**Background**

An operator of packaging lines runs its own machines and pays for their repairs. Its belt-driven and directly coupled axes need a brushless AC servo motor with a terminal box. The drives stand in a separate cabinet and stay as they are.

**Goals**

- 2.35 Nm continuous torque and 7.05 Nm peak, 980 W at 4,000 rpm, and 6,000 rpm at most, both ways.
- Rotor inertia of no more than 5.5 kg cm², for short indexing moves.
- The shaft bears 700 N of belt pull at its middle and 350 N of thrust toward the motor. Bearings last 10,000 hours at 4,000 rpm under that belt pull.
- IP54, in halls at 0 to 40 °C.
- The operator's fitters can change the feedback device with the motor on its machine, and remove the terminal box without soldering. Bearings are standard sizes.

**Constraints**

- Flange IEC FF130: 120 mm square, pilot 110 j6 by 3.5 mm, four 10 mm holes on a 130 mm circle for M8 bolts fitted from behind.
- Shaft 24 j6 by 50 mm, with an 8 mm keyway and an M6 end thread.
- Motors stand side by side. Each has 135 mm of width, 175 mm of height from its underside, and 185 mm behind the flange face while the machine's guards are shut; with them open, fitters reach its top and rear.
- Mass up to 9.5 kg, since one person lifts it into place.
- The drive has a 320 V DC bus and gives 3.7 A continuously and 11 A at peak. It reads a single-speed resolver and a normally closed thermal contact.
- The power cable is 8 to 12 mm thick. The feedback cable ends in a twelve-pin M18 plug.
- Volume is 5,000 a year. The maker builds electric motors. Its winders insert coils by hand, and one set of tools has to serve the whole volume.

# The design

## What the shaft and the drive ask

The belt pull acts 25 mm ahead of the flange. With bearing centres 17.8 and 126 mm behind the flange, the span is 108.2 mm and the overhang 42.8 mm. The front bearing carries 700 × 151 / 108.2 = 977 N, and the rear one 277 N. The bending moment peaks at 30 Nm in the front bearing.

At 11 A the motor has to give 7.05 Nm, so it needs at least 0.64 Nm/A. More turns give more torque per ampere, but also more voltage at speed, and the bus stops at 320 V.

## Filling a 120 mm square

| Choice | Taken | Alternative | Why it loses |
|---|---|---|---|
| Body | Bare stack clamped between castings | Stack in an aluminium sleeve | A 5 mm wall leaves a 110 mm core, and heat crosses one more joint |
| Magnets | Ferrite, 7 mm thick | Neodymium, 3 mm | It halves the stack, but the length is available; at 0.9 T in the gap, these teeth would reach 2 T |
| Terminal box | On top, 159 mm high overall | On the side | 60 + 99 = 159 mm wide, against 135 |
| Bearing that locates the shaft | Front | Rear | Thrust would run through the whole shaft into the smaller bearing |
| Against cogging | Two magnet rows, offset by 7.5° | Slanted slots | Coils and liners are harder to insert by hand |

The sections add up to 38.5 + 9 + 55 + 21.5 + 33 + 11 = 168 mm. Behind the flange, all share a 120 mm square with its corners cut back, so that M8 heads reach the flange from behind.

## Torque from ferrite

The rotor is 60 mm over its magnets and 55 mm long. Inertia is 1.9 kg cm² for the core with the shaft inside it, 1.9 for the magnets and about 0.8 for the rest: 4.6 in all. At 65 mm, core and magnets would grow by (65/60)⁴ to 5.2, and the rest would take the sum past the limit.

Magnet and gap give 0.45 × 6.95 / 8 = 0.39 T. A tooth 3.6 mm wide gathers 8.1 mm of bore, so it sees 0.88 T before current is added. Peak torque needs 22 kPa of shear at the rotor's surface.

The stator has 24 slots for eight poles. Twelve coils each span three slots, a full pole pitch. Six are bent outward and six cross above them, so they go in as two tiers. Each has 67 turns of 0.85 mm wire: 38 mm² of copper in 81 mm² of lined slot.

I estimate 0.73 Nm/A, 44 V per 1,000 rpm and 4.1 ohm between leads. With magnets at 20 °C, continuous torque then takes 3.2 A and peak torque 9.7 A, both within the drive. Ferrite loses about 0.2% of its flux per degree, so at 100 °C they take 3.8 and 11.5 A, past it. The magnets' temperature has to be worked out before release; above about 80 °C, the stack must grow. Copper loss at 3.2 A is 1.5 × 3.2² × 4.1 = 63 W when cold.

At 6,000 rpm the winding makes 44 × 6 × √2 = 373 V at its crest, above the bus. The drive has to weaken the field there.

## Holding magnets at 6,000 rpm

Each 17 g magnet pulls outward with 0.017 × 628² × 0.0266 = 178 N. Eight in a row load the wrap with 8 × 178 / 2π = 227 N, or 21 MPa over 0.4 by 27.5 mm of glass tape, which bears several hundred. The wrap leaves a running gap of 0.6 mm.

## Shaft and bearings

At 25 mm diameter, 30 Nm gives about 20 MPa, or 60 at a sharp notch, against some 200 that C45 endures, so fits and shoulders set the shaft's sizes rather than strength. A 6205 with a rating of 14 kN lasts (14 / 0.977)³ = 2,940 million turns, or 12,000 hours at 4,000 rpm.

Its outer ring lies between a housing shoulder and a shimmed circlip. The rear 6204 slides in its bore, and a wave washer pushes it forward with 90 N at a height of 1.7 mm. It takes up thermal growth and keeps the balls from rattling.

## Running true and staying closed

The stator rings' spigots and joint faces are turned after potting, from a mandrel in the stator's bore. Casting and stacking errors therefore don't reach the gap. Four M5 × 120 tie screws enter from the rear and engage 9 mm of thread. At 5 Nm each clamps with about 5 / (0.2 × 0.005) = 5 kN. Friction at the joints then holds 20,000 × 0.15 × 0.057 = 171 Nm against 7.05.

## Pieces, materials and processes

| Piece | Material | Process | What it asks of the shape |
|---|---|---|---|
| Housings, stator rings, cover, terminal box | Aluminium A380 | Die casting, then machining | Draft, ribs, and pockets in thick lobes |
| Stator and rotor sheets | M400-50A, 0.5 mm | Stamping | Flat outlines and rounded slot corners |
| Shaft | Steel C45 | Turning, milling, grinding | Steps that fall toward both ends |
| Balance rings | Aluminium 6061-T6 | Turning | Plain rings |
| Slot liners and wedges | Aramid paper | Die cutting | Straight folds |
| Resolver shield | PA6-GF30 | Injection moulding | Even 1.5 mm wall |
| Lid, adapter plate, nameplate | Aluminium 5052-H32 | Stamping | Stock gauges |
| Box and lid gaskets | EPDM foam | Die cutting | Flat outlines |
| Lead grommets | NBR | Rubber moulding | A barb that strips from the mould |

Bearings, magnets, resolver, thermal switch, O-rings, terminal strip, plugs, gland, receptacle and screws are bought.

## Two kinds of leads in one box

Three phase leads of 1 mm² rise through one grommet to the terminal strip, behind the PG16 gland. Resolver and thermal leads rise through another to keyed plugs. A cast, earthed wall parts the two sides.

The box stands on bare metal feet, which carry the earth. Foam seals round them above and below an adapter plate. The plate makes the gap 4.6 mm high. A single squeezed gasket leaves 1.35 mm, and the grommet's barb needs 2.

## Building it and opening it again

1. Stack, pin and weld the stator sheets, and press on the rings. Line and wind the slots, pot, and turn the spigots.
2. Press the rotor packs and balance rings onto the shaft. Glue, wrap, magnetise and balance, then press on the rear bearing.
3. Fit the front bearing, shim and circlip to the front housing. Press in the rotor, and guide the stator over it.
4. Add the rear housing with its washer, and draw the tie screws shut crosswise.
5. Fit the resolver and the wired box. Phase the resolver with direct current in the winding, and clamp it. Add shield, cover and lid.

For a new resolver, the fitter takes off lid, rear cover and shield, unplugs the leads and undoes one nut and three clamps. The belt has to come off for phasing, or the coupling be loosened. The box comes away after its lid, two plugs, the strip's phase screws and its own four screws.

The rear cover sits tight on its O-ring, and fitters can't reach underneath to lever it off. Two M4 threads in opposite lobes therefore take two of its own screws as jacks. These bear on the rear housing 60 mm from the axis, outside the seal, whose socket ends at 56.5 mm. They push the cover back by 14 - 11 = 3 mm, and the O-ring is clear of its bore after 3.3 - 1 = 2.3 mm.

## Check against the brief

| Target | Verdict |
|---|---|
| 2.35 and 7.05 Nm within 3.7 and 11 A | Open until the magnets' temperature is known, then to be tested; 3.2 and 9.7 A estimated at 20 °C |
| 980 W at 4,000 rpm, up to 40 °C | To be tested for winding temperature |
| 6,000 rpm | Missed until the drive's bus is known to bear the winding's crest; then to be tested, with a weakened field |
| Inertia up to 5.5 kg cm² | Met, about 4.6 |
| 700 N belt pull, 10,000 hours | About 12,000 hours by calculation for fatigue; grease life to be tested |
| 350 N thrust | To be tested; the front ring's fit alone should hold 1.4 kN |
| IP54 | To be tested |
| Resolver change on the machine; no soldering at the box | Met; two screws push the rear cover off from behind, and all else on the motor is reached from the top and rear. For phasing, the belt or coupling is freed ahead of the flange, on the machine's side |
| Standard bearings | Met, 6205 and 6204 |
| Flange and shaft | Met: pilot 110 +0.013/-0.009 by 3.5 mm, four 10 mm holes on 130 mm; shaft 24 +0.009/-0.004 by 50 mm, 8 mm keyway, M6. On the pilot, a lower limit 0.001 mm further down would be easier to turn but miss j6, so the pilot is gauged more closely |
| 135 × 175 × 185 mm | Met by the motor: 121.4 over the rivet heads, 159.2 and 168. Gland and receptacle face forward and end 54 and 64 mm behind the flange face; room for the feedback plug and the cables' bends is to be tested on the machine |
| Up to 9.5 kg | Met, 8.6 |
| Drive feedback and cables | Met: single-speed resolver, normally closed thermal switch, gland for 8 to 12 mm, twelve-pin M18 receptacle |
| 5,000 a year, hand-inserted coils | Met for the tools: 5,000 shots a year against about 100,000 in a casting die's life, and 550,000 press strokes against millions. Not costed; winding hours are still to be worked out |

Weak spots that stay open:

- The seat for a shaft seal is empty, so only the front bearing's own seal keeps spray out. If water passes it in the IP54 test, a 25 × 52 × 7 mm seal has to go in.
- Inward thrust hangs on the front inner ring's press fit and retaining compound, which also makes that bearing harder to change. If the full thrust never let up, its life would fall to about 7,000 hours. The operator has yet to say how long it acts; if always, a larger bearing is needed.
- Ferrite resists demagnetising least when cold, so peak current at 0 °C needs a test; if flux is lost, a grade of higher coercivity has to replace it.

One check of the drive is still to come, and it holds up the motor's release. If the drive trips at 6,000 rpm, the motor can push the bus toward 373 V, which may burst the drive's capacitors, and nothing in the model prevents that. Check the drive's bus limit against the crest of a cold motor; if it is lower, a separate braking module has to hold the bus down, at the cost of room in the cabinet.

design.py (build123d, millimetres) builds the pieces and their assembly, and ends with product, the parts list, where each made piece names the folder of its shop programs. Its other words: bodies: what moves as one, the first standing still; joins: how the copies of a body hold; joints: a tree, each at 0 in the pose drawn; cables: drawn only; order: each copy with the way it comes from, and how far; show: about six seconds of the product at work; yearly: how many are made in a year; spec: the ratings, loads, sizes and flows of such a product; drives: what moves each axis; tolerances: datums, sizes and fits that matter, by piece. Part 1 of 2:

FILE: design.py
"""Brushless AC servo motor: 120 mm frame, eight poles, resolver and terminal box.



Pieces of the motor's body are built about the Z axis, with +Z toward the shaft end and +Y up.
Pieces of the terminal box are built as they lie, with +X toward the shaft end and +Z up."""
import functools
import math

from build123d import *


# Body, from the flange face backward
FRAME = 120
RELIEF = 38.5  # the corners are cut back to here, for the heads of the mounting bolts
RELIEF_R = 10
EDGE_R = 1.2
FRONT_L = 38.5
FRONT_RING_L = 9
SHEET = 0.5
SHEETS = 110  # a sheet more or less brings the stack within 0.25 of its length
STACK_L = SHEETS * SHEET
REAR_RING_L = 21.5
REAR_L = 33
COVER_L = 11
DRAFT = 0.75  # outer faces of the die castings
CORE_DRAFT = 2  # inner faces and bosses, but for the housings' cavities and ribs, which have CAVITY_DRAFT
CAST_R = 1.5  # inner corners

STACK_FRONT = -FRONT_L - FRONT_RING_L
STACK_REAR = STACK_FRONT - STACK_L
REAR_FRONT = STACK_REAR - REAR_RING_L
COVER_FRONT = REAR_FRONT - REAR_L

# Flange IEC 60072 FF130 and shaft end 24 x 50 with a DIN 6885 keyway and a DIN 332 centre
FLANGE_T = 11.5
FLANGE_R = 10
FLANGE_RIM, FLANGE_RECESS = 2.5, 4.5  # on the back of each corner, round the bolt's head
PILOT_D, PILOT_H = 110, 3.5
RECESS_D, RECESS_FLOOR = 84, -1  # the floor lies behind the shaft's shoulder, so that a hub runs clear of it
BOLT_CIRCLE, BOLT_HOLE = 130, 10
BOLT_HEAD_ROOM, BOLT_SEAT = 13.5, -6.7  # the way in for the heads of ISO 4762 M8 bolts
BOLT_SEAT_D, BOLT_SEAT_H = 16.5, 5  # seats for their ISO 7089 washers, which slide in under the body's corners
SHAFT_D, SHAFT_L = 24, 50
KEYWAY_W, KEYWAY_DEPTH, KEYWAY_L = 7.97, 4.1, 42  # the middles of 8 P9 and 4 +0.2; its 8 x 7 key is supplied loose
KEYWAY_ANGLE = 40  # from the top, toward the nameplate's side
END_THREAD, END_THREAD_DEPTH = 6, 17
END_CENTRE_D = 12.5
LEAD_IN = 0.5

# Joints between the housings
SPIGOT_D, SPIGOT_L, SPIGOT_PLAY = 112, 5, 0.06
SOCKET_DEPTH = 5.4
RING_BORE, RING_CAVITY_D, RING_WALL, RING_SHELF = 107, 110, 4, 4
BAY_W, BAY_R = 53, 3.5  # the rings' insides reach into the lobes
CAVITY_D, CAVITY_DRAFT = 111, 1.5
O_RING_BORE, O_RING_CORD = 109, 1.5
GROOVE_D, GROOVE_W, GROOVE_AT = 109.7, 2, 1.3
LOBE_FAR, LOBE_NEAR = 53.5, 32  # screws and pins lie in the eight lobes beside the corner reliefs
TIE_D, TIE_L, TIE_THREAD_DEPTH = 5, 120, 13
TIE_SINK_D, TIE_SINK, TIE_SEAT = 9, 26, -20  # the screws start deep in the rear housing, and their threads lie near the flange
PIN_D, PIN_L = 5, 70
POCKET_FAR, POCKET_SIDE, POCKET_TIP, POCKET_SLOPE = 57.6, 36, 14.5, 28  # three-cornered pockets keep the lobes' walls even
POCKET_SHORT, POCKET_R = 27.5, 2  # beside a screw, a pocket ends here
RIBS, RIB_T, RIB_R = 6, 3, 3

# Front bearing 6205, behind a DIN 472 circlip, and the empty seat of the optional shaft seal
FRONT_BORE, FRONT_OD, FRONT_W, FRONT_RACE = 25, 52, 15, 33.6
BALL_D = 7.9
SEAL_SEAT = 8
CIRCLIP_T, CIRCLIP_GROOVE_D, CIRCLIP_GROOVE_W = 2, 55, 2.15
CIRCLIP_B, CIRCLIP_LUG, CIRCLIP_GAP, CIRCLIP_HOLE = 4.7, 6.7, 7.6, 2.5
CIRCLIP_ANGLE = 47  # its gap, from the top, away from the nameplate's side
SHIM_BORE, SHIM_OD, SHIM_T = 42, 51.9, 0.3  # DIN 988, picked from 0.2 to 0.6 to leave under 0.1 of end play
FRONT_SEAT = -SEAL_SEAT - CIRCLIP_T - SHIM_T - FRONT_W
FRONT_PLAY = 0.05
FRONT_WALL, FRONT_HUB_D, FRONT_HUB_L, FRONT_SHOULDER_D = 3.2, 60, 28, 46
FRONT_RIB_H, FRONT_POCKET, FRONT_TIE_POCKET = 20, 31.5, 29.5

# Rear bearing 6204, its wave washer and the rear housing's inside
REAR_BORE, REAR_OD, REAR_W, REAR_RACE = 20, 47, 14, 28.6
SLIDE_PLAY = 0.02
WAVE_OD, WAVE_ID, WAVE_T = 46.6, 39.2, 0.6
WAVE_FREE, WAVE_WORKING = 3, 1.7  # the washer's height as sold, and under its preload
WAVE_GAP = 1.5  # from the bore's floor to the outer ring, before the washer pushes that ring forward through the bearings' slack
REAR_HUB_D, REAR_HUB_OUT = 55, 5  # the hub stands out of the housing, under the winding ends
REAR_SEAT = REAR_FRONT + REAR_HUB_OUT
REAR_FLOOR = REAR_HUB_OUT - REAR_W - WAVE_GAP  # of the bearing's bore, from the housing's joint face
WEB_AT, WEB_T = 13.5, 3
REAR_RIB_H, REAR_POCKET = 7, 25.5
RESOLVER_HUB_D, RESOLVER_HUB_AT = 46, 28.9
BOSS_D = 7

# Resolver of size 15, its clamps and its shield
RESOLVER_D, RESOLVER_L, RESOLVER_BORE = 36.8, 16, 9.52
RESOLVER_RIM_D, RESOLVER_RIM_T, RESOLVER_RIM_PLAY = 40, 2, 0.2
RESOLVER_ROTOR_D, RESOLVER_GAP = 20, 0.3
RESOLVER_PROUD = 0.2  # the rim stands above the hub, so that the clamps bear on it
RESOLVER_REAR = REAR_FRONT - RESOLVER_HUB_AT - RESOLVER_PROUD
KEY_W, KEY_L, KEY_DEPTH, KEY_HUB_DEPTH = 3, 10, 1.8, 1.4  # DIN 6885 A; it clocks the resolver's rotor to the shaft
KEY_SEAT_W = 2.98  # within 3 N9
KEY_AT, KEY_FLOOR = RESOLVER_REAR + RESOLVER_L / 2 + 1, (RESOLVER_BORE - SLIDE_PLAY) / 2 - KEY_DEPTH
CLAMP_CIRCLE, CLAMPS, CLAMP_ANGLE = 46, 3, 30
CLAMP_D, CLAMP_T = 9, 0.8
RESOLVER_SCREW, RESOLVER_SCREW_L, RESOLVER_THREAD_DEPTH = 3, 8, 8
NUT_THREAD, NUT_PITCH, NUT_AF, NUT_H = 8, 1, 13, 4
SHIELD_D, SHIELD_H, SHIELD_WALL, SHIELD_DRAFT = 60, 10.6, 1.5, 3
SHIELD_SPAN, SHIELD_EAR, SHIELD_NOTCH = 70, 9, 10

# Rear cover
COVER_WALL = 3
COVER_SCREW, COVER_SCREW_L = 4, 14
COVER_SINK_D, COVER_SINK = 8, 4.5
JACK_NEAR, JACK_FAR = 24, 55.2  # two threads through the lobes' pockets, in which cover screws push the cover off its O-ring

# Stator: 24 slots, twelve coils of 67 turns, four in series in each phase, in star
STATOR_BORE = 62
SLOTS, TOOTH = 24, 3.6
SLOT_TOP, SLOT_BOTTOM, SLOT_OPENING, SLOT_R = 32, 46, 2.5, 1.5
SLOT_PITCH = 360 / SLOTS
LINER_T, CUFF = 0.25, 2
WEDGE_W, WEDGE_T = 4.2, 0.5
WINDING_TOP, LINER_TOP = SLOT_TOP + WEDGE_T, SLOT_TOP + 0.1  # the liner's legs lap the wedge
COILS, COIL_SPAN = SLOTS // 2, 3 * SLOT_PITCH
SHORT_END = (46.7, 52, 2.5, 15)  # inner and outer radius, least and greatest distance from the core
LONG_END = (32.8, 46.2, 15.7, 21.2)
TAPE_T = 0.25  # each end turn is taped from cuff to cuff: two such layers lie between phases, and one toward core and ring
END_R, END_SWEEP = 2, COIL_SPAN + 10
POTTING_BORE, POTTING_L = 63, 22
SWITCH_L, SWITCH_W, SWITCH_T, SWITCH_R = 12, 4.4, 3.6, 1
SWITCH_ANGLE = 60  # on a coil at the star point
SLEEVE_L, SLEEVE_T = 20, 0.5

# Rotor: two rows of ferrite arcs, offset by half a slot against cogging
POLES = 8
CORE_D, CORE_BORE = 46, 27
TAB_W, TAB_H, TAB_R = 1.6, 1, 0.4
MAGNET_D, MAGNET_ARC, GLUE_LINE = 60, 40, 0.05
MAGNET_PLAY = 0.25  # at each end
MAGNET_L = STACK_L / 2 - 2 * MAGNET_PLAY
SKEW = SLOT_PITCH / 2  # the poles lie half of this off the tongue, and the rear pack is turned over
TONGUE_W, TONGUE_AT, TONGUE_PLAY = 5.9, 11.7, 0.1  # in each sheet's bore; it runs in a keyway of the shaft
WRAP_T = 0.4
BALANCE_T = 4

# Shaft inside the motor
SEAT_TIGHT, CORE_TIGHT = 0.01, 0.05
COLLAR_D, BACK_D, NECK_D = 31, 26, 14
CORE_FRONT = STACK_FRONT + BALANCE_T
CORE_REAR = STACK_REAR - BALANCE_T - 1.5
CORE_WAY_W, CORE_WAY_FLOOR = TONGUE_W + TONGUE_PLAY, TONGUE_AT - 2 * TONGUE_PLAY
CORE_WAY_ENDS = STACK_FRONT, REAR_SEAT  # it runs out through the rear bearing's shoulder
RELIEF_D, RELIEF_W = 6.6, 2
TAIL = RESOLVER_REAR - NUT_H - 2
TAIL_CENTRE_D = 3

# Terminal box, which stands over an adapter plate between two gaskets
BOX_AT = -121
BOX_W, BOX_H, BOX_R, BOX_FOOT_R = 84.5, 31, 7, 1.5
BOX_FACE = 41.2  # the machined wall that carries the gland and the receptacle
BOX_INSIDE, BOX_FRONT_INSIDE, BOX_FLOOR = 76, 36, 3
PARTITION_T = 2.2  # an earthed wall between the power side and the feedback side
LID_W, LID_R, LID_T = 82.5, 6, 2.28  # lid, adapter plate and nameplate have stock gauges
LID_PITCH, LID_SCREW, LID_SCREW_L, LID_SINK_D, LID_HEAD_D = 70, 3, 8, 6.3, 5.5
LID_BOSS_D, LID_BOSS_R, BOX_INNER_R, LID_THREAD_DEPTH = 10, 3.5, 2.2, 8
BOSS_POCKET_D, BOSS_POCKET = 6.5, 19  # the lid's bosses are cored from below
LID_GASKET_W, LID_GASKET_EAR = 83, 12
PLATE_W, PLATE_T = 82, 1.9
GASKET_T, GASKET_GAP = 2, 1.35  # closed-cell foam, and what the stops leave of it
STOP_D, STOP_HOLE = 5.4, 5.8  # the lid is screwed down on four stops
FOOT_D, FOOT_HOLE, FOOT_H = 7.4, 8.2, PLATE_T + 2 * GASKET_GAP  # the box is screwed down on four bare feet
BOX_FOOT = FRAME + FOOT_H
LID_SEAT = BOX_H + GASKET_GAP
PAD_W = 72  # the flat on the housings' tops
BOX_SCREW, BOX_SCREW_L, BOX_THREAD_DEPTH = 4, 14, 7.5
BOX_SCREW_FRONT, BOX_SCREW_REAR = (13.5, 26), (-25, 17)  # along and across
WAY_AT, WAY_L, WAY_W, WAY_SIDE = -20.5, 19, 7.5, 4  # a slot for the phase leads, and one that the feedback plugs pass
WAY_DEPTH = 15  # into the rear housing, where they open its web: the stator's leads pass straight through as it goes on
WINDOW_R = 3  # plate and gaskets have one window round both slots and the rear feet
GROMMET_L, GROMMET_WALL, GROMMET_LIP, GROMMET_TIGHT = 12.5, 1, 1.2, 0.1
GROMMET_BARB, WAY_PLAY = 0.5, 0.8  # the barb catches under the floor, where plate and gaskets leave it room

# Terminal strip and earth screw
STRIP_AT, STRIP_Y, STRIP_SEAT = 1, -19.5, 7
STRIP_POLES, STRIP_PITCH, STRIP_W, STRIP_H = 4, 8, 16.5, 13
STRIP_TUBE, STRIP_BORE, STRIP_MID, STRIP_CLAMP_AT = 4.4, 2.8, 3.4, 4.2
STRIP_SCREW, STRIP_SCREW_L, STRIP_HEAD, STRIP_HEAD_H = 2.5, 12, 4, 1.75
STRIP_WEB, STRIP_BLOCK = 2.5, 6.4
EARTH_AT, EARTH_SEAT, EARTH_BOSS_D, EARTH_ANGLE = (-25.5, -26.5), 8, 8, -18
EARTH_SCREW, EARTH_SCREW_L, EARTH_WASHER_D, EARTH_WASHER_T, EARTH_HOLE = 4, 10, 8, 0.5, 4.3
LOCK_WASHER_D, LOCK_WASHER_T, LOCK_WASHER_B = 7.6, 0.9, 1.5
LUG_W, LUG_T, LUG_NECK, LUG_BARREL_D, LUG_BARREL_L, LUG_BORE = 8, 1.6, 7, 4.2, 7, 2.6

# Keyed plugs of the resolver and the thermal switch, and their sockets, across the partition from the strip
PLUG_PITCH, PLUG_L, PLUG_IN, PLUG_H, PLUG_KEY, PLUG_PLAY = 2, 10, 6, 5, 1.2, 0.1
LATCH_W, LATCH_L, LATCH_H, LATCH_AT = 2, 2, 0.45, 2
SOCKET_L, SOCKET_WALL, SOCKET_FOOT, SOCKET_FOOT_T = 13, 1, 5.6, 2
SOCKET_SCREW, SOCKET_SCREW_L = 2.5, 8
THERMAL_PLUG, RESOLVER_PLUG = (2, 14, -1), (8, 20, 1)  # poles, place of the socket's screw across the box, and the side of it on which the socket lies

# Gland PG16 (DIN 40430) and the twelve-pin feedback receptacle
FITTING_Y, FITTING_Z = 16.5, 15.5
GLAND_THREAD, GLAND_PITCH, GLAND_THREAD_L = 22.5, 1.411, 6.5
GLAND_AF, GLAND_COLLAR, GLAND_HEX_H, GLAND_H = 24, 1.3, 3, 25.5
GLAND_NECK_D, GLAND_NECK_H, GLAND_BORE, GLAND_SEAL_D = 21.5, 18, 14.5, 17.5
GLAND_NUT_D, GLAND_NUT_AT, GLAND_BAND_AT, GLAND_BAND_H, GLAND_MOUTH = 23, 8.2, 11.5, 2.7, 15
GLAND_CABLE, GLAND_SQUEEZE = 12, 0.4
GLAND_TURN, GLAND_NUT_TURN = 18, -12
SQUEEZED = 0.8  # what is left of the fittings' flat rubber seals
RECEPTACLE_D, RECEPTACLE_H, RECEPTACLE_THREAD_L, RECEPTACLE_BORE = 18, 16, 8, 16
RECEPTACLE_FLANGE, RECEPTACLE_FLANGE_T, RECEPTACLE_SEAL_T = 22, 2, 0.5
RECEPTACLE_PITCH, RECEPTACLE_SCREW, RECEPTACLE_SCREW_L = 17, 2.5, 8
RECEPTACLE_HOLE, INSERT_H, CONTACT_D, CONTACT_TAIL = 14, 6, 1, 7
CONTACT_RINGS = ((5, 9), (2, 3))  # radius and number of pins

# Nameplate
NAMEPLATE_W, NAMEPLATE_H, NAMEPLATE_T, NAMEPLATE_R = 26, 58, 0.46, 1
RIVET_PITCH, RIVET_HOLE, RIVET_D, RIVET_L, RIVET_HEAD_D, RIVET_HEAD_H = 51, 2.4, 2, 4, 3.5, 1.2

PITCH = {2.5: 0.45, 3: 0.5, 4: 0.7, 5: 0.8, 6: 1}
TAP_DRILL = {2.5: 2.05, 3: 2.5, 4: 3.3, 5: 4.2, 6: 5}
CLEARANCE = {2.5: 2.9, 3: 3.4, 4: 4.5, 5: 5.5}

UP = (Align.CENTER, Align.CENTER, Align.MIN)
DOWN = (Align.CENTER, Align.CENTER, Align.MAX)
CORNERS = [(1, 1), (-1, 1), (-1, -1), (1, -1)]
TIE_SPOTS = [(i * LOBE_FAR, j * LOBE_NEAR) for i, j in CORNERS]
PIN_SPOTS = [(i * LOBE_NEAR, j * LOBE_FAR) for i, j in CORNERS]
LID_SPOTS = [(i * LID_PITCH / 2, j * LID_PITCH / 2) for i, j in CORNERS]
BOX_SPOTS = [(x, j * y) for x, y in (BOX_SCREW_FRONT, BOX_SCREW_REAR) for j in (-1, 1)]
STRIP_SPOTS = [(STRIP_AT, STRIP_Y + j * STRIP_PITCH) for j in (-1, 1)]
SOCKET_SPOTS = [(STRIP_AT, y) for _, y, _ in (THERMAL_PLUG, RESOLVER_PLUG)]
POWER_WAY, SIGNAL_WAY = [(WAY_AT, j * (WAY_SIDE + WAY_W / 2)) for j in (-1, 1)]
WINDOW = WAY_L + 2 * WAY_PLAY, 2 * BOX_SCREW_REAR[1] + FOOT_HOLE
RECEPTACLE_SPOTS = [(i * RECEPTACLE_PITCH / 2, j * RECEPTACLE_PITCH / 2) for i, j in CORNERS]
POLE_SPOTS = [(k - (STRIP_POLES - 1) / 2) * STRIP_PITCH for k in range(STRIP_POLES)]
SHIELD_SPOTS = [(i * SHIELD_SPAN / 2, 0) for i in (-1, 1)]
JACK_SPOTS = [(i * JACK_NEAR, i * JACK_FAR) for i in (-1, 1)]


def tan(degrees):
    return math.tan(math.radians(degrees))


def polar(radius, degrees):
    return radius * math.cos(math.radians(degrees)), radius * math.sin(math.radians(degrees))


CLAMP_SPOTS = [polar(CLAMP_CIRCLE / 2, CLAMP_ANGLE + k * 360 / CLAMPS) for k in range(CLAMPS)]
BOLT_SPOTS = [polar(BOLT_CIRCLE / 2, 45 + 90 * k) for k in range(4)]
CONTACT_SPOTS = [polar(radius, k * 360 / count) for radius, count in CONTACT_RINGS for k in range(count)]
NAMEPLATE_SEAT = Location((-FRAME / 2 + REAR_L / 2 * tan(DRAFT), 0, -REAR_L / 2), (0, -90 - DRAFT, 0))
BOX_FRONT = Plane.YZ.offset(BOX_FACE)


# ---------------------------------------------------------------- shared features

def half_section(*corners):
    """A section to revolve about Z. A corner is (radius, z), or (radius, z, fillet)."""
    with BuildSketch(Plane.XZ) as section:
        Polygon(*[corner[:2] for corner in corners], align=None)
        for r, z, size in (corner for corner in corners if len(corner) == 3):
            fillet(section.vertices().sort_by_distance((r, z, 0))[0], size)
    return section.sketch


@functools.cache
def body_outline():
    """The square with relieved corners that every section of the body has."""
    with BuildSketch() as outline:
        Rectangle(FRAME, FRAME)
        with GridLocations(2 * RELIEF + FRAME, 2 * RELIEF + FRAME, 2, 2):
            RectangleRounded(FRAME, FRAME, RELIEF_R, mode=Mode.SUBTRACT)
        fillet([v for v in outline.vertices() if max(abs(v.X), abs(v.Y)) > FRAME / 2 - EDGE_R], EDGE_R)
    return outline.sketch


def drill_depth(thread, depth):
    return depth + 2 * PITCH[thread]


def blind_hole(d, depth):
    """A drilled hole from z = 0 down, with the drill's point."""
    with BuildPart() as hole:
        revolve(half_section((0, 0), (d / 2, 0), (d / 2, -depth), (0, -depth - d / 2 / tan(59))), Axis.Z)
    return hole.part


def tapped_hole(thread, depth):
    with BuildPart() as hole:
        Cylinder(thread / 2, depth, align=DOWN)
        add(blind_hole(TAP_DRILL[thread], drill_depth(thread, depth)))
    return hole.part


def cone(d, length):
    """A drafted boss or cored pocket from z = 0 up; d is its wide end."""
    with BuildPart() as boss:
        Cone(d / 2, d / 2 - length * tan(CORE_DRAFT), length, align=UP)
    return boss.part


def boss(d, height):
    """A drafted boss with a rounded foot, from z = 0 up."""
    r, foot = d / 2, d / 2 + 1.2
    with BuildPart() as stud:
        revolve(half_section((0, -1), (foot, -1), (foot, 0), (r + height * tan(CORE_DRAFT), 0, 0.7), (r, height), (0, height)), Axis.Z)
    return stud.part


def lobe_pockets(end, depth, step=0):
    """Drafted pockets from z = 0 up, in the four lobes of the tie screws; a quarter turn takes them to the other four."""
    with BuildPart() as pockets:
        with BuildSketch() as mouths:
            Polygon((POCKET_FAR, POCKET_TIP), (POCKET_FAR, end), (POCKET_FAR - (end - POCKET_TIP) * tan(POCKET_SLOPE), end), align=None)
            fillet(mouths.vertices(), POCKET_R)
        extrude(amount=depth)
        draft(pockets.faces().filter_by(Plane.XY, reverse=True), Plane.XY, CAVITY_DRAFT)
        if step:  # a seat for the screw's thread is left standing at that depth
            with BuildSketch(Plane.XY.offset(depth)):
                with Locations((POCKET_FAR, POCKET_SHORT)):
                    Rectangle(FRAME / 2, end, align=(Align.CENTER, Align.MIN))
            extrude(amount=step - depth, taper=CAVITY_DRAFT, mode=Mode.SUBTRACT)
        fillet(pockets.edges().filter_by_position(Axis.Z, (step or depth - 1) + 0.5, depth + 1), 0.6)
        mirror(about=Plane.XZ)
        mirror(about=Plane.YZ)
    return pockets.part


def spigot():
    """The male half of a housing joint, with its O-ring groove, from z = 0 up."""
    r, floor = (SPIGOT_D - SPIGOT_PLAY) / 2, GROOVE_D / 2
    with BuildPart() as ring:
        revolve(half_section((RING_BORE / 2, 0), (r, 0), (r, GROOVE_AT), (floor, GROOVE_AT), (floor, GROOVE_AT + GROOVE_W), (r, GROOVE_AT + GROOVE_W),
                             (r, SPIGOT_L - LEAD_IN), (r - LEAD_IN, SPIGOT_L), (RING_BORE / 2, SPIGOT_L)), Axis.Z)
    return ring.part


def socket():
    """The room for a spigot, with a lead-in for its O-ring, from z = 0 down."""
    r, inner = SPIGOT_D / 2, RING_BORE / 2
    with BuildPart() as room:
        revolve(half_section((inner, 0), (r + LEAD_IN, 0), (r, -2 * LEAD_IN), (r, -SOCKET_DEPTH), (inner, -SOCKET_DEPTH)), Axis.Z)
    return room.part


def well(hub, hub_top, rib_top, floor, ribs):
    """The drafted room inside a housing, from its mouth at z = 0 up to its floor; a hub of that diameter and its ribs are left standing."""
    wall, foot = CAVITY_D / 2 - rib_top * tan(CAVITY_DRAFT), hub / 2 + (rib_top - hub_top) * tan(CAVITY_DRAFT)
    with BuildPart() as room:
        with BuildSketch(Plane.XY.offset(rib_top)) as sectors:
            Circle(wall)
            Circle(foot, mode=Mode.SUBTRACT)
            with PolarLocations(0, ribs // 2, angular_range=180):
                Rectangle(CAVITY_D + 2, RIB_T, mode=Mode.SUBTRACT)
            fillet(sectors.vertices(), RIB_R)
        extrude(amount=floor - rib_top, taper=CAVITY_DRAFT)
        fillet(room.edges().group_by(Axis.Z)[-1], CAST_R)
        revolve(half_section((CAVITY_D / 2, 0), (wall, rib_top), (foot, rib_top), (hub / 2, hub_top), *([(0, hub_top), (0, 0)] if hub_top else [])), Axis.Z)
    return room.part


def lead_way(more=0):
    """A slot for leads, or one that is wider by so much a side."""
    with BuildSketch() as way:
        SlotOverall(WAY_L + 2 * more, WAY_W + 2 * more)
    return way.sketch


def lead_ways():
    """Both slots, as they lie in the floor of the terminal box."""
    with BuildSketch() as ways:
        with Locations(POWER_WAY, SIGNAL_WAY):
            add(lead_way())
    return ways.sketch


def under_box(front):
    """The box's X and Y, on top of a housing whose origin lies at that station."""
    return Plane(origin=(0, FRAME / 2, BOX_AT - front), x_dir=(0, 0, 1), z_dir=(0, 1, 0))


# ---------------------------------------------------------------- housings

def front_casting():
    with BuildPart() as casting:
        with BuildSketch(Plane.YX):
            RectangleRounded(FRAME, FRAME, FLANGE_R)
        extrude(amount=FLANGE_T, taper=DRAFT)
        with BuildSketch(Plane.XY.offset(-FLANGE_T)):
            RectangleRounded(FRAME - 2 * FLANGE_RIM, FRAME - 2 * FLANGE_RIM, FLANGE_R - FLANGE_RIM)
        extrude(amount=FLANGE_RECESS, taper=2 * CORE_DRAFT, mode=Mode.SUBTRACT)
        extrude(Plane.YX * body_outline(), FRONT_L, taper=DRAFT)
        fillet(casting.edges().filter_by_position(Axis.Z, FLANGE_RECESS - FLANGE_T - 0.1, FLANGE_RECESS - FLANGE_T + 0.1), 1)
        with Locations((0, 0, -FRONT_L)):  # hub, ribs and pockets
            add(well(FRONT_HUB_D, FRONT_L - FRONT_HUB_L, FRONT_L - FRONT_WALL - FRONT_RIB_H, FRONT_L - FRONT_WALL, RIBS), mode=Mode.SUBTRACT)
            add(lobe_pockets(POCKET_SIDE, FRONT_POCKET), rotation=(0, 0, 90), mode=Mode.SUBTRACT)
            add(lobe_pockets(POCKET_SIDE, FRONT_TIE_POCKET, FRONT_L + TIE_SEAT), mode=Mode.SUBTRACT)
    return casting.part


def make_front_housing():
    r, shoulder = FRONT_OD / 2, FRONT_SEAT - FRONT_PLAY
    with BuildPart() as housing:
        add(front_casting())
        revolve(half_section((0, 0), (PILOT_D / 2, 0), (PILOT_D / 2, PILOT_H - LEAD_IN), (PILOT_D / 2 - LEAD_IN, PILOT_H), (0, PILOT_H)), Axis.Z)
        revolve(half_section((0, PILOT_H), (RECESS_D / 2, PILOT_H), (RECESS_D / 2 - LEAD_IN, RECESS_FLOOR), (r + LEAD_IN, RECESS_FLOOR), (r, RECESS_FLOOR - LEAD_IN),
                             (r, shoulder), (FRONT_SHOULDER_D / 2, shoulder), (FRONT_SHOULDER_D / 2, -FRONT_HUB_L), (0, -FRONT_HUB_L)), Axis.Z, mode=Mode.SUBTRACT)
        with Locations((0, 0, -SEAL_SEAT)):
            Cylinder(CIRCLIP_GROOVE_D / 2, CIRCLIP_GROOVE_W, align=DOWN, mode=Mode.SUBTRACT)
        with Locations(*[(x, y, BOLT_SEAT) for x, y in BOLT_SPOTS]):
            Hole(BOLT_HOLE / 2, FLANGE_T)
            Cylinder(BOLT_HEAD_ROOM / 2, FRONT_L, align=DOWN, mode=Mode.SUBTRACT)
            Cylinder(BOLT_SEAT_D / 2, BOLT_SEAT_H, align=DOWN, mode=Mode.SUBTRACT)
        with Locations(Plane.XY.offset(-FRONT_L) * Rot(0, 180, 0)):
            add(socket(), mode=Mode.SUBTRACT)
        with Locations(Plane.XY.offset(TIE_SEAT) * Rot(0, 180, 0)):
            with Locations(*TIE_SPOTS):
                add(tapped_hole(TIE_D, TIE_THREAD_DEPTH), mode=Mode.SUBTRACT)
    return housing.part


def ring_room(length, top_bay=BAY_W):
    """The drafted inside of a stator ring, from the stack at z = 0 up to the shelf under its spigot."""
    with BuildPart() as room:
        with BuildSketch() as mouth:
            Circle(RING_CAVITY_D / 2)
            RectangleRounded(FRAME - 2 * RING_WALL, BAY_W, BAY_R)
            RectangleRounded(BAY_W, FRAME / 2 - RING_WALL, BAY_R, align=(Align.CENTER, Align.MAX))
            RectangleRounded(top_bay, FRAME / 2 - RING_WALL, BAY_R, align=(Align.CENTER, Align.MIN))
        extrude(amount=length - RING_SHELF, taper=CAVITY_DRAFT)
        fillet(room.edges().group_by(Axis.Z)[-1], 0.6)
    return room.part


def front_ring_room():
    return ring_room(FRONT_RING_L)


def rear_ring_room():
    return ring_room(REAR_RING_L, 2 * BOX_SCREW_FRONT[1] - BOSS_D)


def stator_ring(length, room):
    """An end ring of the stator: it lies on the stack at z = 0, and carries a housing on its spigot.

    Spigot, groove and joint face are turned last, on the potted stator, from a mandrel in its bore.
    """
    with BuildPart() as ring:
        extrude(body_outline(), length, taper=DRAFT)
        add(room, mode=Mode.SUBTRACT)
        with Locations((0, 0, length)):
            add(spigot())
        Hole(RING_BORE / 2)
        with Locations(*TIE_SPOTS):
            Hole(CLEARANCE[TIE_D] / 2)
        with Locations(*PIN_SPOTS):
            Hole(PIN_D / 2)
    return ring.part


def make_front_stator_ring():
    return stator_ring(FRONT_RING_L, front_ring_room())


def make_rear_stator_ring():
    with BuildPart() as ring:
        add(stator_ring(REAR_RING_L, rear_ring_room()))
        with Locations((0, FRAME / 2 - 1, 0)):
            Box(PAD_W, 2, REAR_RING_L, align=UP)
        with Locations(Plane.ZX.offset(FRAME / 2)):
            with Locations(*[(STACK_REAR - BOX_AT - x, y) for x, y in BOX_SPOTS[:2]]):
                add(tapped_hole(BOX_SCREW, BOX_THREAD_DEPTH), mode=Mode.SUBTRACT)
    return ring.part


def rear_casting():
    floor = REAR_L - WEB_AT - WEB_T
    with BuildPart() as casting:
        extrude(Plane.YX * body_outline(), REAR_L, taper=DRAFT)
        with Locations(Rot(0, 180, 0)):
            add(well(REAR_HUB_D, 0, WEB_AT - REAR_RIB_H, WEB_AT, RIBS), mode=Mode.SUBTRACT)
            add(lobe_pockets(POCKET_SIDE, REAR_POCKET), rotation=(0, 0, 90), mode=Mode.SUBTRACT)
        add(cone(REAR_HUB_D, REAR_HUB_OUT))
        with Locations((0, 0, -REAR_L)):
            add(well(RESOLVER_HUB_D, REAR_L - RESOLVER_HUB_AT, floor - REAR_RIB_H, floor, len(SHIELD_SPOTS)), mode=Mode.SUBTRACT)
            add(lobe_pockets(POCKET_SIDE, TIE_SINK - 0.5), mode=Mode.SUBTRACT)
        with Locations(Plane.XY.offset(floor - REAR_L) * Rot(0, 180, 0)):
            with Locations(*CLAMP_SPOTS, *SHIELD_SPOTS):
                add(boss(BOSS_D, RESOLVER_HUB_AT - WEB_AT - WEB_T))
    return casting.part


def make_rear_housing():
    r, fit, rim = (REAR_OD + SLIDE_PLAY) / 2, (RESOLVER_D + SLIDE_PLAY) / 2, RESOLVER_RIM_D / 2 + RESOLVER_RIM_PLAY
    floor, step = REAR_FLOOR, -RESOLVER_HUB_AT + RESOLVER_RIM_T - RESOLVER_PROUD
    with BuildPart() as housing:
        add(rear_casting())
        with Locations((0, FRAME / 2 - 1, 0)):
            Box(PAD_W, 2, REAR_L, align=DOWN)
        add(socket(), mode=Mode.SUBTRACT)
        revolve(half_section((0, REAR_HUB_OUT), (r + LEAD_IN, REAR_HUB_OUT), (r, REAR_HUB_OUT - LEAD_IN), (r, floor), (fit, floor), (fit, step + LEAD_IN), (fit + LEAD_IN, step),
                             (rim, step), (rim, -REAR_L), (0, -REAR_L)), Axis.Z, mode=Mode.SUBTRACT)
        with Locations(Plane.XY.offset(-REAR_L) * Rot(0, 180, 0)):
            add(socket(), mode=Mode.SUBTRACT)
            with Locations(*TIE_SPOTS):
                CounterBoreHole(CLEARANCE[TIE_D] / 2, TIE_SINK_D / 2, TIE_SINK)
            with Locations(*PIN_SPOTS):
                Hole(COVER_SCREW / 2, REAR_L - REAR_POCKET)
        with Locations(Plane.XY.offset(-RESOLVER_HUB_AT) * Rot(0, 180, 0)):
            with Locations(*CLAMP_SPOTS, *SHIELD_SPOTS):
                add(tapped_hole(RESOLVER_SCREW, RESOLVER_THREAD_DEPTH), mode=Mode.SUBTRACT)
        extrude(under_box(REAR_FRONT) * lead_ways(), -WAY_DEPTH, mode=Mode.SUBTRACT)
        with Locations(under_box(REAR_FRONT)):
            with Locations(*BOX_SPOTS[2:]):
                Hole(BOX_SCREW / 2, WAY_DEPTH)
        with Locations(NAMEPLATE_SEAT):
            with GridLocations(0, RIVET_PITCH, 1, 2):
                add(blind_hole(RIVET_D, RIVET_L + 1), mode=Mode.SUBTRACT)
    return housing.part


def cover_inside(z):
    return RING_BORE / 2 - (SPIGOT_L - z) * tan(CORE_DRAFT)


def cover_casting():
    floor = COVER_WALL - COVER_L
    with BuildPart() as casting:
        extrude(Plane.YX * body_outline(), COVER_L, taper=DRAFT)
        fillet(casting.faces().sort_by(Axis.Z)[0].edges(), 0.8)
        revolve(half_section((0, 0), (cover_inside(0), 0), (cover_inside(floor), floor, CAST_R), (0, floor)), Axis.Z, mode=Mode.SUBTRACT)
        with Locations(Rot(0, 180, 0)):
            add(lobe_pockets(POCKET_SIDE, -floor), mode=Mode.SUBTRACT)
            add(lobe_pockets(POCKET_SHORT, COVER_L - COVER_SINK - 1), rotation=(0, 0, 90), mode=Mode.SUBTRACT)
        with Locations(*[(x, y, -COVER_L) for x, y in PIN_SPOTS]):
            add(cone(COVER_SINK_D, COVER_SINK), mode=Mode.SUBTRACT)
    return casting.part


def make_rear_cover():
    with BuildPart() as cover:
        add(cover_casting())
        add(spigot())
        revolve(half_section((cover_inside(0), 0), (RING_BORE / 2, 0), (RING_BORE / 2, SPIGOT_L)), Axis.Z)
        with Locations(*PIN_SPOTS):
            Hole(CLEARANCE[COVER_SCREW] / 2)
        with Locations(*JACK_SPOTS):
            Hole(COVER_SCREW / 2)
    return cover.part


# ---------------------------------------------------------------- stator

def slot_half_width(radius):
    """The teeth have parallel flanks, so the slots widen outward."""
    return radius * tan(SLOT_PITCH / 2) - TOOTH / 2 / math.cos(math.radians(SLOT_PITCH / 2))


def slot_section(top, inset=0):
    """The slot on +X from radius top outward, drawn in from its walls by inset."""
    bottom, less = SLOT_BOTTOM - inset, inset / math.cos(math.radians(SLOT_PITCH / 2))
    narrow, wide = slot_half_width(top) - less, slot_half_width(bottom) - less
    with BuildSketch() as section:
        Polygon((top, -narrow), (bottom, -wide), (bottom, wide), (top, narrow), align=None)
        fillet(section.vertices().group_by(Axis.X)[-1], SLOT_R - inset)
    return section.sketch


def slot_punch():
    with BuildSketch() as slot:
        add(slot_section(SLOT_TOP))
        with Locations((SLOT_TOP - 1, 0)):
            Rectangle(2, SLOT_OPENING)
    return slot.sketch


def make_stator_lamination():
    with BuildPart() as lamination:
        with BuildSketch():
            add(body_outline())
            Circle(STATOR_BORE / 2, mode=Mode.SUBTRACT)
            with PolarLocations(0, SLOTS, start_angle=SLOT_PITCH / 2):
                add(slot_punch(), mode=Mode.SUBTRACT)
            with Locations(*TIE_SPOTS):
                Circle(CLEARANCE[TIE_D] / 2, mode=Mode.SUBTRACT)
            with Locations(*PIN_SPOTS):
                Circle(PIN_D / 2, mode=Mode.SUBTRACT)
        extrude(amount=SHEET)
    return lamination.part


def make_slot_liner():
    with BuildPart() as liner:
        with BuildSketch():
            add(slot_section(LINER_TOP))
            add(slot_section(SLOT_TOP, LINER_T), mode=Mode.SUBTRACT)
        extrude(amount=STACK_L / 2 + CUFF, both=True)
    return liner.part


def make_slot_wedge():
    with BuildPart() as wedge:
        with Locations((SLOT_TOP + WEDGE_T / 2, 0, 0)):
            Box(WEDGE_T, WEDGE_W, STACK_L + 2 * CUFF)
    return wedge.part


@functools.cache
def coil_half(end, start, more=0):
    """The two sides of a coil from z = start, and the end turn that joins them beyond the core's face at z = 0; or the same, thicker by so much all round."""
    inner, outer, near, far = end
    sweep = END_SWEEP + 2 * math.degrees(more / inner)
    with BuildPart() as half:
        with BuildSketch(Plane.XY.offset(start)):
            with Locations(Rot(0, 0, -COIL_SPAN / 2), Rot(0, 0, COIL_SPAN / 2)):
                add(slot_section(WINDING_TOP - more, LINER_T - more))
        extrude(amount=far + more - start - (END_R if inner < SLOT_BOTTOM else 0))
        with BuildSketch(Plane.XZ.rotated((0, 0, -sweep / 2))):
            with Locations(((inner + outer) / 2, (near + far) / 2)):
                RectangleRounded(outer - inner + 2 * more, far - near + 2 * more, END_R + more)
        revolve(axis=Axis.Z, revolution_arc=sweep)
        if inner > SLOT_BOTTOM:  # a short coil is bent outward, to let the long ones pass
            with BuildSketch(Plane.XY.offset(CUFF + 1 - more)):
                with PolarLocations(SLOT_BOTTOM, 2, -COIL_SPAN / 2, COIL_SPAN, endpoint=True):
                    Rectangle(2 * (inner - SLOT_BOTTOM + END_R + 0.5 + more), 2 * (slot_half_width(SLOT_BOTTOM) - 1 + more))
            extrude(amount=far - CUFF - 1 + 2 * more)
    return half.part


def coil(end):
    with BuildPart() as winding:
        with Locations((0, 0, STACK_L / 2)):
            add(coil_half(end, -STACK_L / 2))
        mirror(about=Plane.XY)
    return winding.part


def make_short_coil():
    return coil(SHORT_END)


def make_long_coil():
    return coil(LONG_END)


def end_tape(end):
    with BuildPart() as tape:
        add(coil_half(end, CUFF, TAPE_T))
        add(coil_half(end, 0), mode=Mode.SUBTRACT)
    return tape.part


def make_short_coil_tape():
    return end_tape(SHORT_END)


def make_long_coil_tape():
    return end_tape(LONG_END)


def potting(room):
    """The resin round a winding end, which also fills the ring."""
    with BuildPart() as resin:
        add(room)
        Cylinder(RING_BORE / 2, POTTING_L, align=UP)
        Hole(POTTING_BORE / 2)
        with BuildSketch():
            with PolarLocations(0, SLOTS, start_angle=SLOT_PITCH / 2):
                add(slot_section(SLOT_TOP))
        extrude(amount=CUFF, mode=Mode.SUBTRACT)
        with PolarLocations(0, COILS // 2):
            add(coil_half(SHORT_END, CUFF, TAPE_T), mode=Mode.SUBTRACT)
        with PolarLocations(0, COILS // 2, start_angle=360 / COILS):
            add(coil_half(LONG_END, CUFF, TAPE_T), mode=Mode.SUBTRACT)
    return resin.part


def make_front_potting():
    return potting(front_ring_room())


SWITCH_SEAT = Rot(0, 0, 180 - SWITCH_ANGLE) * Pos((SHORT_END[0] + SHORT_END[1]) / 2, 0, SHORT_END[3] + TAPE_T + SLEEVE_T + SWITCH_T / 2)


def make_thermal_switch():
    with BuildPart() as switch:
        Box(SWITCH_W, SWITCH_L, SWITCH_T)
        fillet(switch.edges().filter_by(Axis.Y), SWITCH_R)
    return switch.part


def make_switch_sleeve():
    """It reaches well past both ends of the switch's case, and the resin closes it."""
    with BuildPart() as sleeve:
        with BuildSketch(Plane.XZ):
            RectangleRounded(SWITCH_W + 2 * SLEEVE_T, SWITCH_T + 2 * SLEEVE_T, SWITCH_R + SLEEVE_T)
            RectangleRounded(SWITCH_W, SWITCH_T, SWITCH_R, mode=Mode.SUBTRACT)
        extrude(amount=SLEEVE_L / 2, both=True)
    return sleeve.part


def make_rear_potting():
    with BuildPart() as resin:
        add(potting(rear_ring_room()))
        with Locations(SWITCH_SEAT):
            add(make_switch_sleeve(), mode=Mode.SUBTRACT)
            add(make_thermal_switch(), mode=Mode.SUBTRACT)
    return resin.part


# ---------------------------------------------------------------- rotor

def shaft_steps():
    """Diameter and rear end of each step, from the tip backward."""
    return [(SHAFT_D, LEAD_IN), (FRONT_BORE + SEAT_TIGHT, FRONT_SEAT), (COLLAR_D, CORE_FRONT), (CORE_BORE + CORE_TIGHT, CORE_REAR), (BACK_D, REAR_SEAT),
            (REAR_BORE + SEAT_TIGHT, REAR_SEAT - REAR_W - 1), (NECK_D, RESOLVER_REAR + RESOLVER_L), (RESOLVER_BORE - SLIDE_PLAY, RESOLVER_REAR + RELIEF_W),
            (RELIEF_D, RESOLVER_REAR), (NUT_THREAD, TAIL)]


def lead_in(d, neighbour):
    """The chamfer on a step of the shaft, toward its neighbour; a low step is all chamfer."""
    step = (d - neighbour) / 2
    return 0.8 if not neighbour else step if step < 0.6 else min(LEAD_IN, step / 2)


def shaft_outline():
    """The turned outline as (radius, z), with a lead-in wherever something is pushed on."""
    steps, points = [(0, SHAFT_L), *shaft_steps(), (0, TAIL)], []
    for (before, start), (d, end), (after, _) in zip(steps, steps[1:], steps[2:]):
        lead, trail = lead_in(d, before), lead_in(d, after)
        points += [(d / 2 - lead, start), (d / 2, start - lead)] if lead > 0 else [(d / 2, start)]
        points += [(d / 2, end + trail), (d / 2 - trail, end)] if trail > 0 else [(d / 2, end)]
    return [point for point, last in zip(points, [(0, 0), *points]) if math.dist(point, last) > 0.001]


def keyways():
    """Width, floor and the centres of both ends, for the user's key, the sheets' tongues and the resolver's key; all lie on +Y."""
    output, resolver = (KEYWAY_L - KEYWAY_W) / 2, (KEY_L - KEY_W) / 2
    return [(KEYWAY_W, SHAFT_D / 2 - KEYWAY_DEPTH, SHAFT_L / 2 + output, SHAFT_L / 2 - output), (CORE_WAY_W, CORE_WAY_FLOOR, *CORE_WAY_ENDS),
            (KEY_SEAT_W, KEY_FLOOR, KEY_AT + resolver, KEY_AT - resolver)]


def make_shaft():
    with BuildPart() as shaft:  # the seat of the rotor core and both balance rings is knurled
        revolve(half_section((0, SHAFT_L), *shaft_outline(), (0, TAIL)), Axis.Z)
        with Locations((0, 0, SHAFT_L)):
            add(tapped_hole(END_THREAD, END_THREAD_DEPTH), mode=Mode.SUBTRACT)
            Cone(0, END_CENTRE_D / 2, END_CENTRE_D / 2 / tan(30), align=DOWN, mode=Mode.SUBTRACT)
        with Locations((0, 0, TAIL)):
            Cone(TAIL_CENTRE_D / 2, 0, TAIL_CENTRE_D / 2 / tan(30), align=UP, mode=Mode.SUBTRACT)
        for width, floor, front, rear in keyways():
            with BuildSketch(Plane.ZX.offset(floor)):
                with Locations(((front + rear) / 2, 0)):
                    SlotCenterToCenter(front - rear, width)
            extrude(amount=SHAFT_D / 2, mode=Mode.SUBTRACT)
    return shaft.part


def make_rotor_lamination():
    with BuildPart() as lamination:
        with BuildSketch():
            Circle(CORE_D / 2)
            with PolarLocations(CORE_D / 2, POLES, start_angle=180 / POLES + SKEW / 2):  # tabs that space the magnets
                RectangleRounded(2 * TAB_H, TAB_W, TAB_R)
            Circle(CORE_BORE / 2, mode=Mode.SUBTRACT)
            with Locations((0, TONGUE_AT)):
                RectangleRounded(TONGUE_W, CORE_D / 2 - TONGUE_AT - 2, TAB_R, align=(Align.CENTER, Align.MIN))
        extrude(amount=SHEET)
    return lamination.part


def make_rotor_magnet():
    with BuildPart() as magnet:
        inner, outer = CORE_D / 2 + GLUE_LINE, MAGNET_D / 2
        revolve(Rot(0, 0, -MAGNET_ARC / 2) * half_section((inner, 0), (outer, 0), (outer, MAGNET_L), (inner, MAGNET_L)), Axis.Z, MAGNET_ARC)
    return magnet.part


def ring(bore, outside, height):
    with BuildPart() as part:
        Cylinder(outside / 2, height, align=UP)
        Hole(bore / 2)
    return part.part


def make_rotor_wrap():
    return ring(MAGNET_D, MAGNET_D + 2 * WRAP_T, STACK_L)


def make_balance_ring():
    with BuildPart() as balance:
        add(ring(CORE_BORE, MAGNET_D, BALANCE_T))
        chamfer(balance.edges().filter_by(GeomType.CIRCLE), LEAD_IN)
    return balance.part


def bearing_inner(bore, race, width):
    with BuildPart() as inner:
        add(ring(bore, race, width))
        chamfer(inner.edges().filter_by(GeomType.CIRCLE).group_by(SortBy.RADIUS)[0], 0.6)
        with Locations((0, 0, width / 2)):
            Torus(race / 2 + BALL_D / 4, BALL_D / 2, mode=Mode.SUBTRACT)
    return inner.part


def bearing_outer(race, outside, width):
    """The outer ring with its row of balls, and its two seals, which lie a little deeper."""
    lip, r, sunk = race / 2 + 0.1, outside / 2, 0.4
    land = r - 0.075 * outside
    with BuildPart() as outer:
        revolve(half_section((lip, sunk), (land, sunk), (land, 0), (r - 0.6, 0), (r, 0.6), (r, width - 0.6), (r - 0.6, width), (land, width), (land, width - sunk), (lip, width - sunk)), Axis.Z)
        with Locations((0, 0, width / 2)):
            Torus(race / 2 + BALL_D / 4, BALL_D / 2 - 0.03)
    return outer.part


def make_circlip():
    outer = CIRCLIP_GROOVE_D / 2
    reach, across = outer - CIRCLIP_LUG + CIRCLIP_HOLE, CIRCLIP_GAP / 2 + CIRCLIP_HOLE
    turn = math.asin(across / reach)
    with BuildPart() as clip:
        with BuildSketch() as flat:
            Circle(outer + CIRCLIP_B)
            with Locations((0, -0.2 * CIRCLIP_B)):
                Circle(outer - 0.8 * CIRCLIP_B, mode=Mode.SUBTRACT)
            with Locations(Rot(0, 0, math.degrees(turn)) * Pos(-CIRCLIP_GAP / 4, -outer)):
                Rectangle(2 * CIRCLIP_HOLE + CIRCLIP_GAP / 2, 2 * CIRCLIP_LUG)
            mirror(about=Plane.YZ)
            Circle(outer, mode=Mode.INTERSECT)
            Rectangle(CIRCLIP_GAP, 2 * outer, align=(Align.CENTER, Align.MAX), mode=Mode.SUBTRACT)
            fillet(flat.vertices(), 0.2 * CIRCLIP_B)
            with Locations(*[(side * across, -reach * math.cos(turn)) for side in (-1, 1)]):
                Circle(CIRCLIP_HOLE / 2, mode=Mode.SUBTRACT)
        extrude(amount=CIRCLIP_T)
    return clip.part


def make_wave_washer():
    """Squeezed to its working height, from the bore's floor at z = 0 up; its three crests press on the rear bearing's outer ring."""
    wave = (WAVE_WORKING - WAVE_T) / 2
    rims = [Edge.make_spline([(*polar(d / 2, a), wave + wave * math.cos(math.radians(3 * a))) for a in range(0, 360, 10)], periodic=True) for d in (WAVE_ID, WAVE_OD)]
    with BuildPart() as washer:
        extrude(Face.make_surface_from_curves(*rims), WAVE_T, dir=(0, 0, 1))
    return washer.part


# ---------------------------------------------------------------- resolver

def make_resolver_stator():
    with BuildPart() as stator:
        Cylinder(RESOLVER_D / 2, RESOLVER_L, align=UP)
        Cylinder(RESOLVER_RIM_D / 2, RESOLVER_RIM_T, align=UP)
        Hole(RESOLVER_ROTOR_D / 2 + RESOLVER_GAP)
    return stator.part


def make_resolver_rotor():
    with BuildPart() as rotor:
        add(ring(RESOLVER_BORE, RESOLVER_ROTOR_D, RESOLVER_L))
        chamfer(rotor.edges().filter_by(GeomType.CIRCLE), LEAD_IN)
        Box(KEY_W + SLIDE_PLAY, RESOLVER_BORE / 2 + KEY_HUB_DEPTH, RESOLVER_L, align=(Align.CENTER, Align.MIN, Align.MIN), mode=Mode.SUBTRACT)
    return rotor.part


def make_resolver_key():
    with BuildPart() as key:
        with BuildSketch():
            SlotOverall(KEY_L, KEY_W)
        extrude(amount=KEY_W)
        chamfer(key.edges().filter_by(Axis.Z, reverse=True), 0.2)
    return key.part

def shield_notch():
    """The way out for the resolver's leads."""
    with BuildPart() as notch:
        with BuildSketch():
            with Locations((0, SHIELD_D / 2 - SHIELD_WALL)):
                Rectangle(SHIELD_NOTCH, SHIELD_NOTCH)
        extrude(amount=SHIELD_H - SHIELD_WALL - 2, taper=10)
    return notch.part


def make_resolver_shield():
    r, lean = SHIELD_D / 2, SHIELD_H * tan(SHIELD_DRAFT)
    with BuildPart() as shield:
        with BuildSketch():
            SlotCenterToCenter(SHIELD_SPAN, SHIELD_EAR)
        extrude(amount=SHIELD_WALL)
        revolve(half_section((0, 0), (r, 0), (r - lean, SHIELD_H, SHIELD_WALL + 1), (0, SHIELD_H)), Axis.Z)
        revolve(half_section((0, 0), (r - SHIELD_WALL, 0), (r - SHIELD_WALL - lean, SHIELD_H - SHIELD_WALL, 1), (0, SHIELD_H - SHIELD_WALL)), Axis.Z, mode=Mode.SUBTRACT)
        add(shield_notch(), mode=Mode.SUBTRACT)
        with Locations(*SHIELD_SPOTS):
            Hole(CLEARANCE[RESOLVER_SCREW] / 2)
    return shield.part


# ---------------------------------------------------------------- terminal box

def box_opening(corner, partition=0):
    """The box's mouth, with a boss of that width round the lid screw in each corner, and a wall of that thickness down its middle."""
    with BuildSketch() as mouth:
        with Locations(((BOX_FRONT_INSIDE - BOX_INSIDE / 2) / 2, 0)):
            Rectangle(BOX_FRONT_INSIDE + BOX_INSIDE / 2, BOX_INSIDE)
        with GridLocations(LID_PITCH + corner, LID_PITCH + corner, 2, 2):
            RectangleRounded(2 * corner, 2 * corner, LID_BOSS_R, mode=Mode.SUBTRACT)
        if partition:
            Rectangle(BOX_W, partition, mode=Mode.SUBTRACT)
        fillet([v for v in mouth.vertices() if abs(v.Y) > BOX_INSIDE / 2 - 0.1 or v.X > BOX_FRONT_INSIDE - 0.1 or v.X < 0.1 - BOX_INSIDE / 2], BOX_INNER_R)
    return mouth.sketch


def box_casting():
    with BuildPart() as room:
        extrude(box_opening(LID_BOSS_D, PARTITION_T).faces().sort_by(Axis.Y)[0], BOX_H - BOX_FLOOR, dir=(0, 0, -1))
        draft(room.faces().filter_by(Plane.XY, reverse=True), Plane.XY, -CAVITY_DRAFT)
        fillet(room.edges().group_by(Axis.Z)[0], 1)
        mirror(about=Plane.XZ)
    with BuildPart() as casting:
        with BuildSketch():
            RectangleRounded(BOX_W, BOX_W, BOX_R)
        extrude(amount=BOX_H, taper=CORE_DRAFT)
        fillet(casting.faces().sort_by(Axis.Z)[0].edges(), BOX_FOOT_R)
        with Locations((0, 0, BOX_H)):
            add(room.part, mode=Mode.SUBTRACT)
        with BuildSketch(Plane.XY.offset(BOX_FLOOR)):  # seats of the terminal strip, the sockets and the earth screw
            with Locations((STRIP_AT, STRIP_Y), (STRIP_AT, -STRIP_Y)):
                SlotCenterToCenter(2 * STRIP_PITCH, BOSS_D + 1, rotation=90)
        extrude(amount=STRIP_SEAT - BOX_FLOOR, taper=2 * CORE_DRAFT)
        fillet(casting.edges(Select.LAST).group_by(Axis.Z)[0], 1)
        with Locations((*EARTH_AT, BOX_FLOOR)):
            add(boss(EARTH_BOSS_D, EARTH_SEAT - BOX_FLOOR))
        with Locations(*LID_SPOTS):
            add(cone(BOSS_POCKET_D, BOSS_POCKET), mode=Mode.SUBTRACT)
        with Locations(*[(x, y, BOX_H) for x, y in LID_SPOTS]):
            add(cone(STOP_D, GASKET_GAP))
        with Locations(*BOX_SPOTS):
            add(boss(FOOT_D, FOOT_H), rotation=(180, 0, 0))
    return casting.part


def make_terminal_box():
    with BuildPart() as box:
        add(box_casting())
        split(bisect_by=BOX_FRONT, keep=Keep.BOTTOM)
        extrude(lead_ways(), BOX_FLOOR, mode=Mode.SUBTRACT)
        with Locations(*BOX_SPOTS):
            Hole(CLEARANCE[BOX_SCREW] / 2)
        with Locations(*STRIP_SPOTS):
            Hole(STRIP_SCREW / 2)
        with Locations(*SOCKET_SPOTS):
            Hole(SOCKET_SCREW / 2)
        with Locations(EARTH_AT):
            Hole(EARTH_SCREW / 2)
        with Locations(*[(x, y, LID_SEAT) for x, y in LID_SPOTS]):
            add(tapped_hole(LID_SCREW, LID_THREAD_DEPTH), mode=Mode.SUBTRACT)
        with BuildSketch(BOX_FRONT):
            with Locations((-FITTING_Y, FITTING_Z)):
                Circle(GLAND_THREAD / 2)
            with Locations((FITTING_Y, FITTING_Z)):
                Circle(RECEPTACLE_HOLE / 2)
                with Locations(*RECEPTACLE_SPOTS):
                    Circle(RECEPTACLE_SCREW / 2)
        extrude(amount=BOX_FRONT_INSIDE - BOX_FACE - 2, mode=Mode.SUBTRACT)
    return box.part


def box_seat():
    """The outline of the adapter plate and of its two gaskets."""
    with BuildSketch() as seat:
        RectangleRounded(PLATE_W, PLATE_W, LID_R)
        with Locations((WAY_AT, 0)):
            RectangleRounded(*WINDOW, WINDOW_R, mode=Mode.SUBTRACT)
        with Locations(*BOX_SPOTS[:2]):
            Circle(FOOT_HOLE / 2, mode=Mode.SUBTRACT)
    return seat.sketch


def make_adapter_plate():
    with BuildPart() as plate:
        extrude(box_seat(), PLATE_T)
    return plate.part


def make_box_gasket():
    with BuildPart() as gasket:
        extrude(box_seat(), GASKET_T)
    return gasket.part


def make_lead_grommet():
    """It lines a lead way from the box's floor into the rear housing."""
    with BuildPart() as grommet:
        extrude(lead_way(GROMMET_LIP), GROMMET_LIP)
        extrude(lead_way(GROMMET_TIGHT), -GROMMET_L)
        chamfer(grommet.edges().group_by(Axis.Z)[0], 0.4)
        extrude(Pos(0, 0, -BOX_FLOOR) * lead_way(GROMMET_BARB), -GROMMET_BARB)
        extrude(Pos(0, 0, -BOX_FLOOR - GROMMET_BARB) * lead_way(GROMMET_BARB), -3 * GROMMET_BARB, taper=20)
        extrude(lead_way(GROMMET_TIGHT - GROMMET_WALL), GROMMET_L, both=True, mode=Mode.SUBTRACT)
    return grommet.part


def make_lid_gasket():
    with BuildPart() as gasket:
        with BuildSketch():
            RectangleRounded(LID_GASKET_W, LID_GASKET_W, LID_R)
            add(box_opening(LID_GASKET_EAR), mode=Mode.SUBTRACT)
            with Locations(*LID_SPOTS):
                Circle(STOP_HOLE / 2, mode=Mode.SUBTRACT)
        extrude(amount=GASKET_T)
    return gasket.part


def make_lid():
    with BuildPart() as lid:
        with BuildSketch():
            RectangleRounded(LID_W, LID_W, LID_R)
        extrude(amount=LID_T)
        with Locations(*[(x, y, LID_T) for x, y in LID_SPOTS]):
            CounterSinkHole(CLEARANCE[LID_SCREW] / 2, LID_SINK_D / 2, counter_sink_angle=90)
    return lid.part


def make_nameplate():
    with BuildPart() as plate:
        with BuildSketch():
            RectangleRounded(NAMEPLATE_W, NAMEPLATE_H, NAMEPLATE_R)
            with GridLocations(0, RIVET_PITCH, 1, 2):
                Circle(RIVET_HOLE / 2, mode=Mode.SUBTRACT)
        extrude(amount=NAMEPLATE_T)
    return plate.part


# ---------------------------------------------------------------- bought fittings

def hexagon(across_flats, height, corner=0.56):
    """A hexagon from z = 0 up, with its corners turned off."""
    with BuildPart() as nut:
        Cylinder(corner * across_flats, height, align=UP)
        chamfer(nut.edges().filter_by(GeomType.CIRCLE), 0.02 * across_flats)
        with BuildSketch():
            RegularPolygon(across_flats / 2, 6, major_radius=False)
        extrude(amount=height, mode=Mode.INTERSECT)
    return nut.part


def thread_crests(d, start, count, pitch):
    return [point for k in range(count) for point in ((d / 2, start + k * pitch), (d / 2 - 0.4 * pitch, start + (k + 0.4) * pitch), (d / 2, start + (k + 0.8) * pitch))]


def make_gland_body():
    r = GLAND_THREAD / 2
    with BuildPart() as body:
        with Locations((0, 0, GLAND_COLLAR)):
            add(hexagon(GLAND_AF, GLAND_HEX_H))
        revolve(half_section((0, -GLAND_THREAD_L), (r - 0.8, -GLAND_THREAD_L), (r, 0.8 - GLAND_THREAD_L), (r, 0), (GLAND_NECK_D / 2, 0),
                             *thread_crests(GLAND_NECK_D, GLAND_COLLAR + GLAND_HEX_H + 1, 2, GLAND_PITCH), (GLAND_NECK_D / 2, GLAND_NECK_H), (0, GLAND_NECK_H)), Axis.Z)
        with Locations((0, 0, GLAND_NECK_H)):
            CounterBoreHole(GLAND_BORE / 2, GLAND_SEAL_D / 2, GLAND_NECK_H - GLAND_NUT_AT)
    return body.part


def make_gland_washer():
    return ring(GLAND_NECK_D, GLAND_AF, GLAND_COLLAR / SQUEEZED)


def make_gland_seal():
    free = GLAND_SEAL_D / 2 + GLAND_SQUEEZE
    with BuildPart() as seal:
        revolve(half_section((GLAND_CABLE / 2, GLAND_NUT_AT), (free, GLAND_NUT_AT), (free, GLAND_H - 3), (GLAND_MOUTH / 2 + GLAND_SQUEEZE, GLAND_H - 1), (GLAND_CABLE / 2, GLAND_H - 1.5)), Axis.Z)
    return seal.part
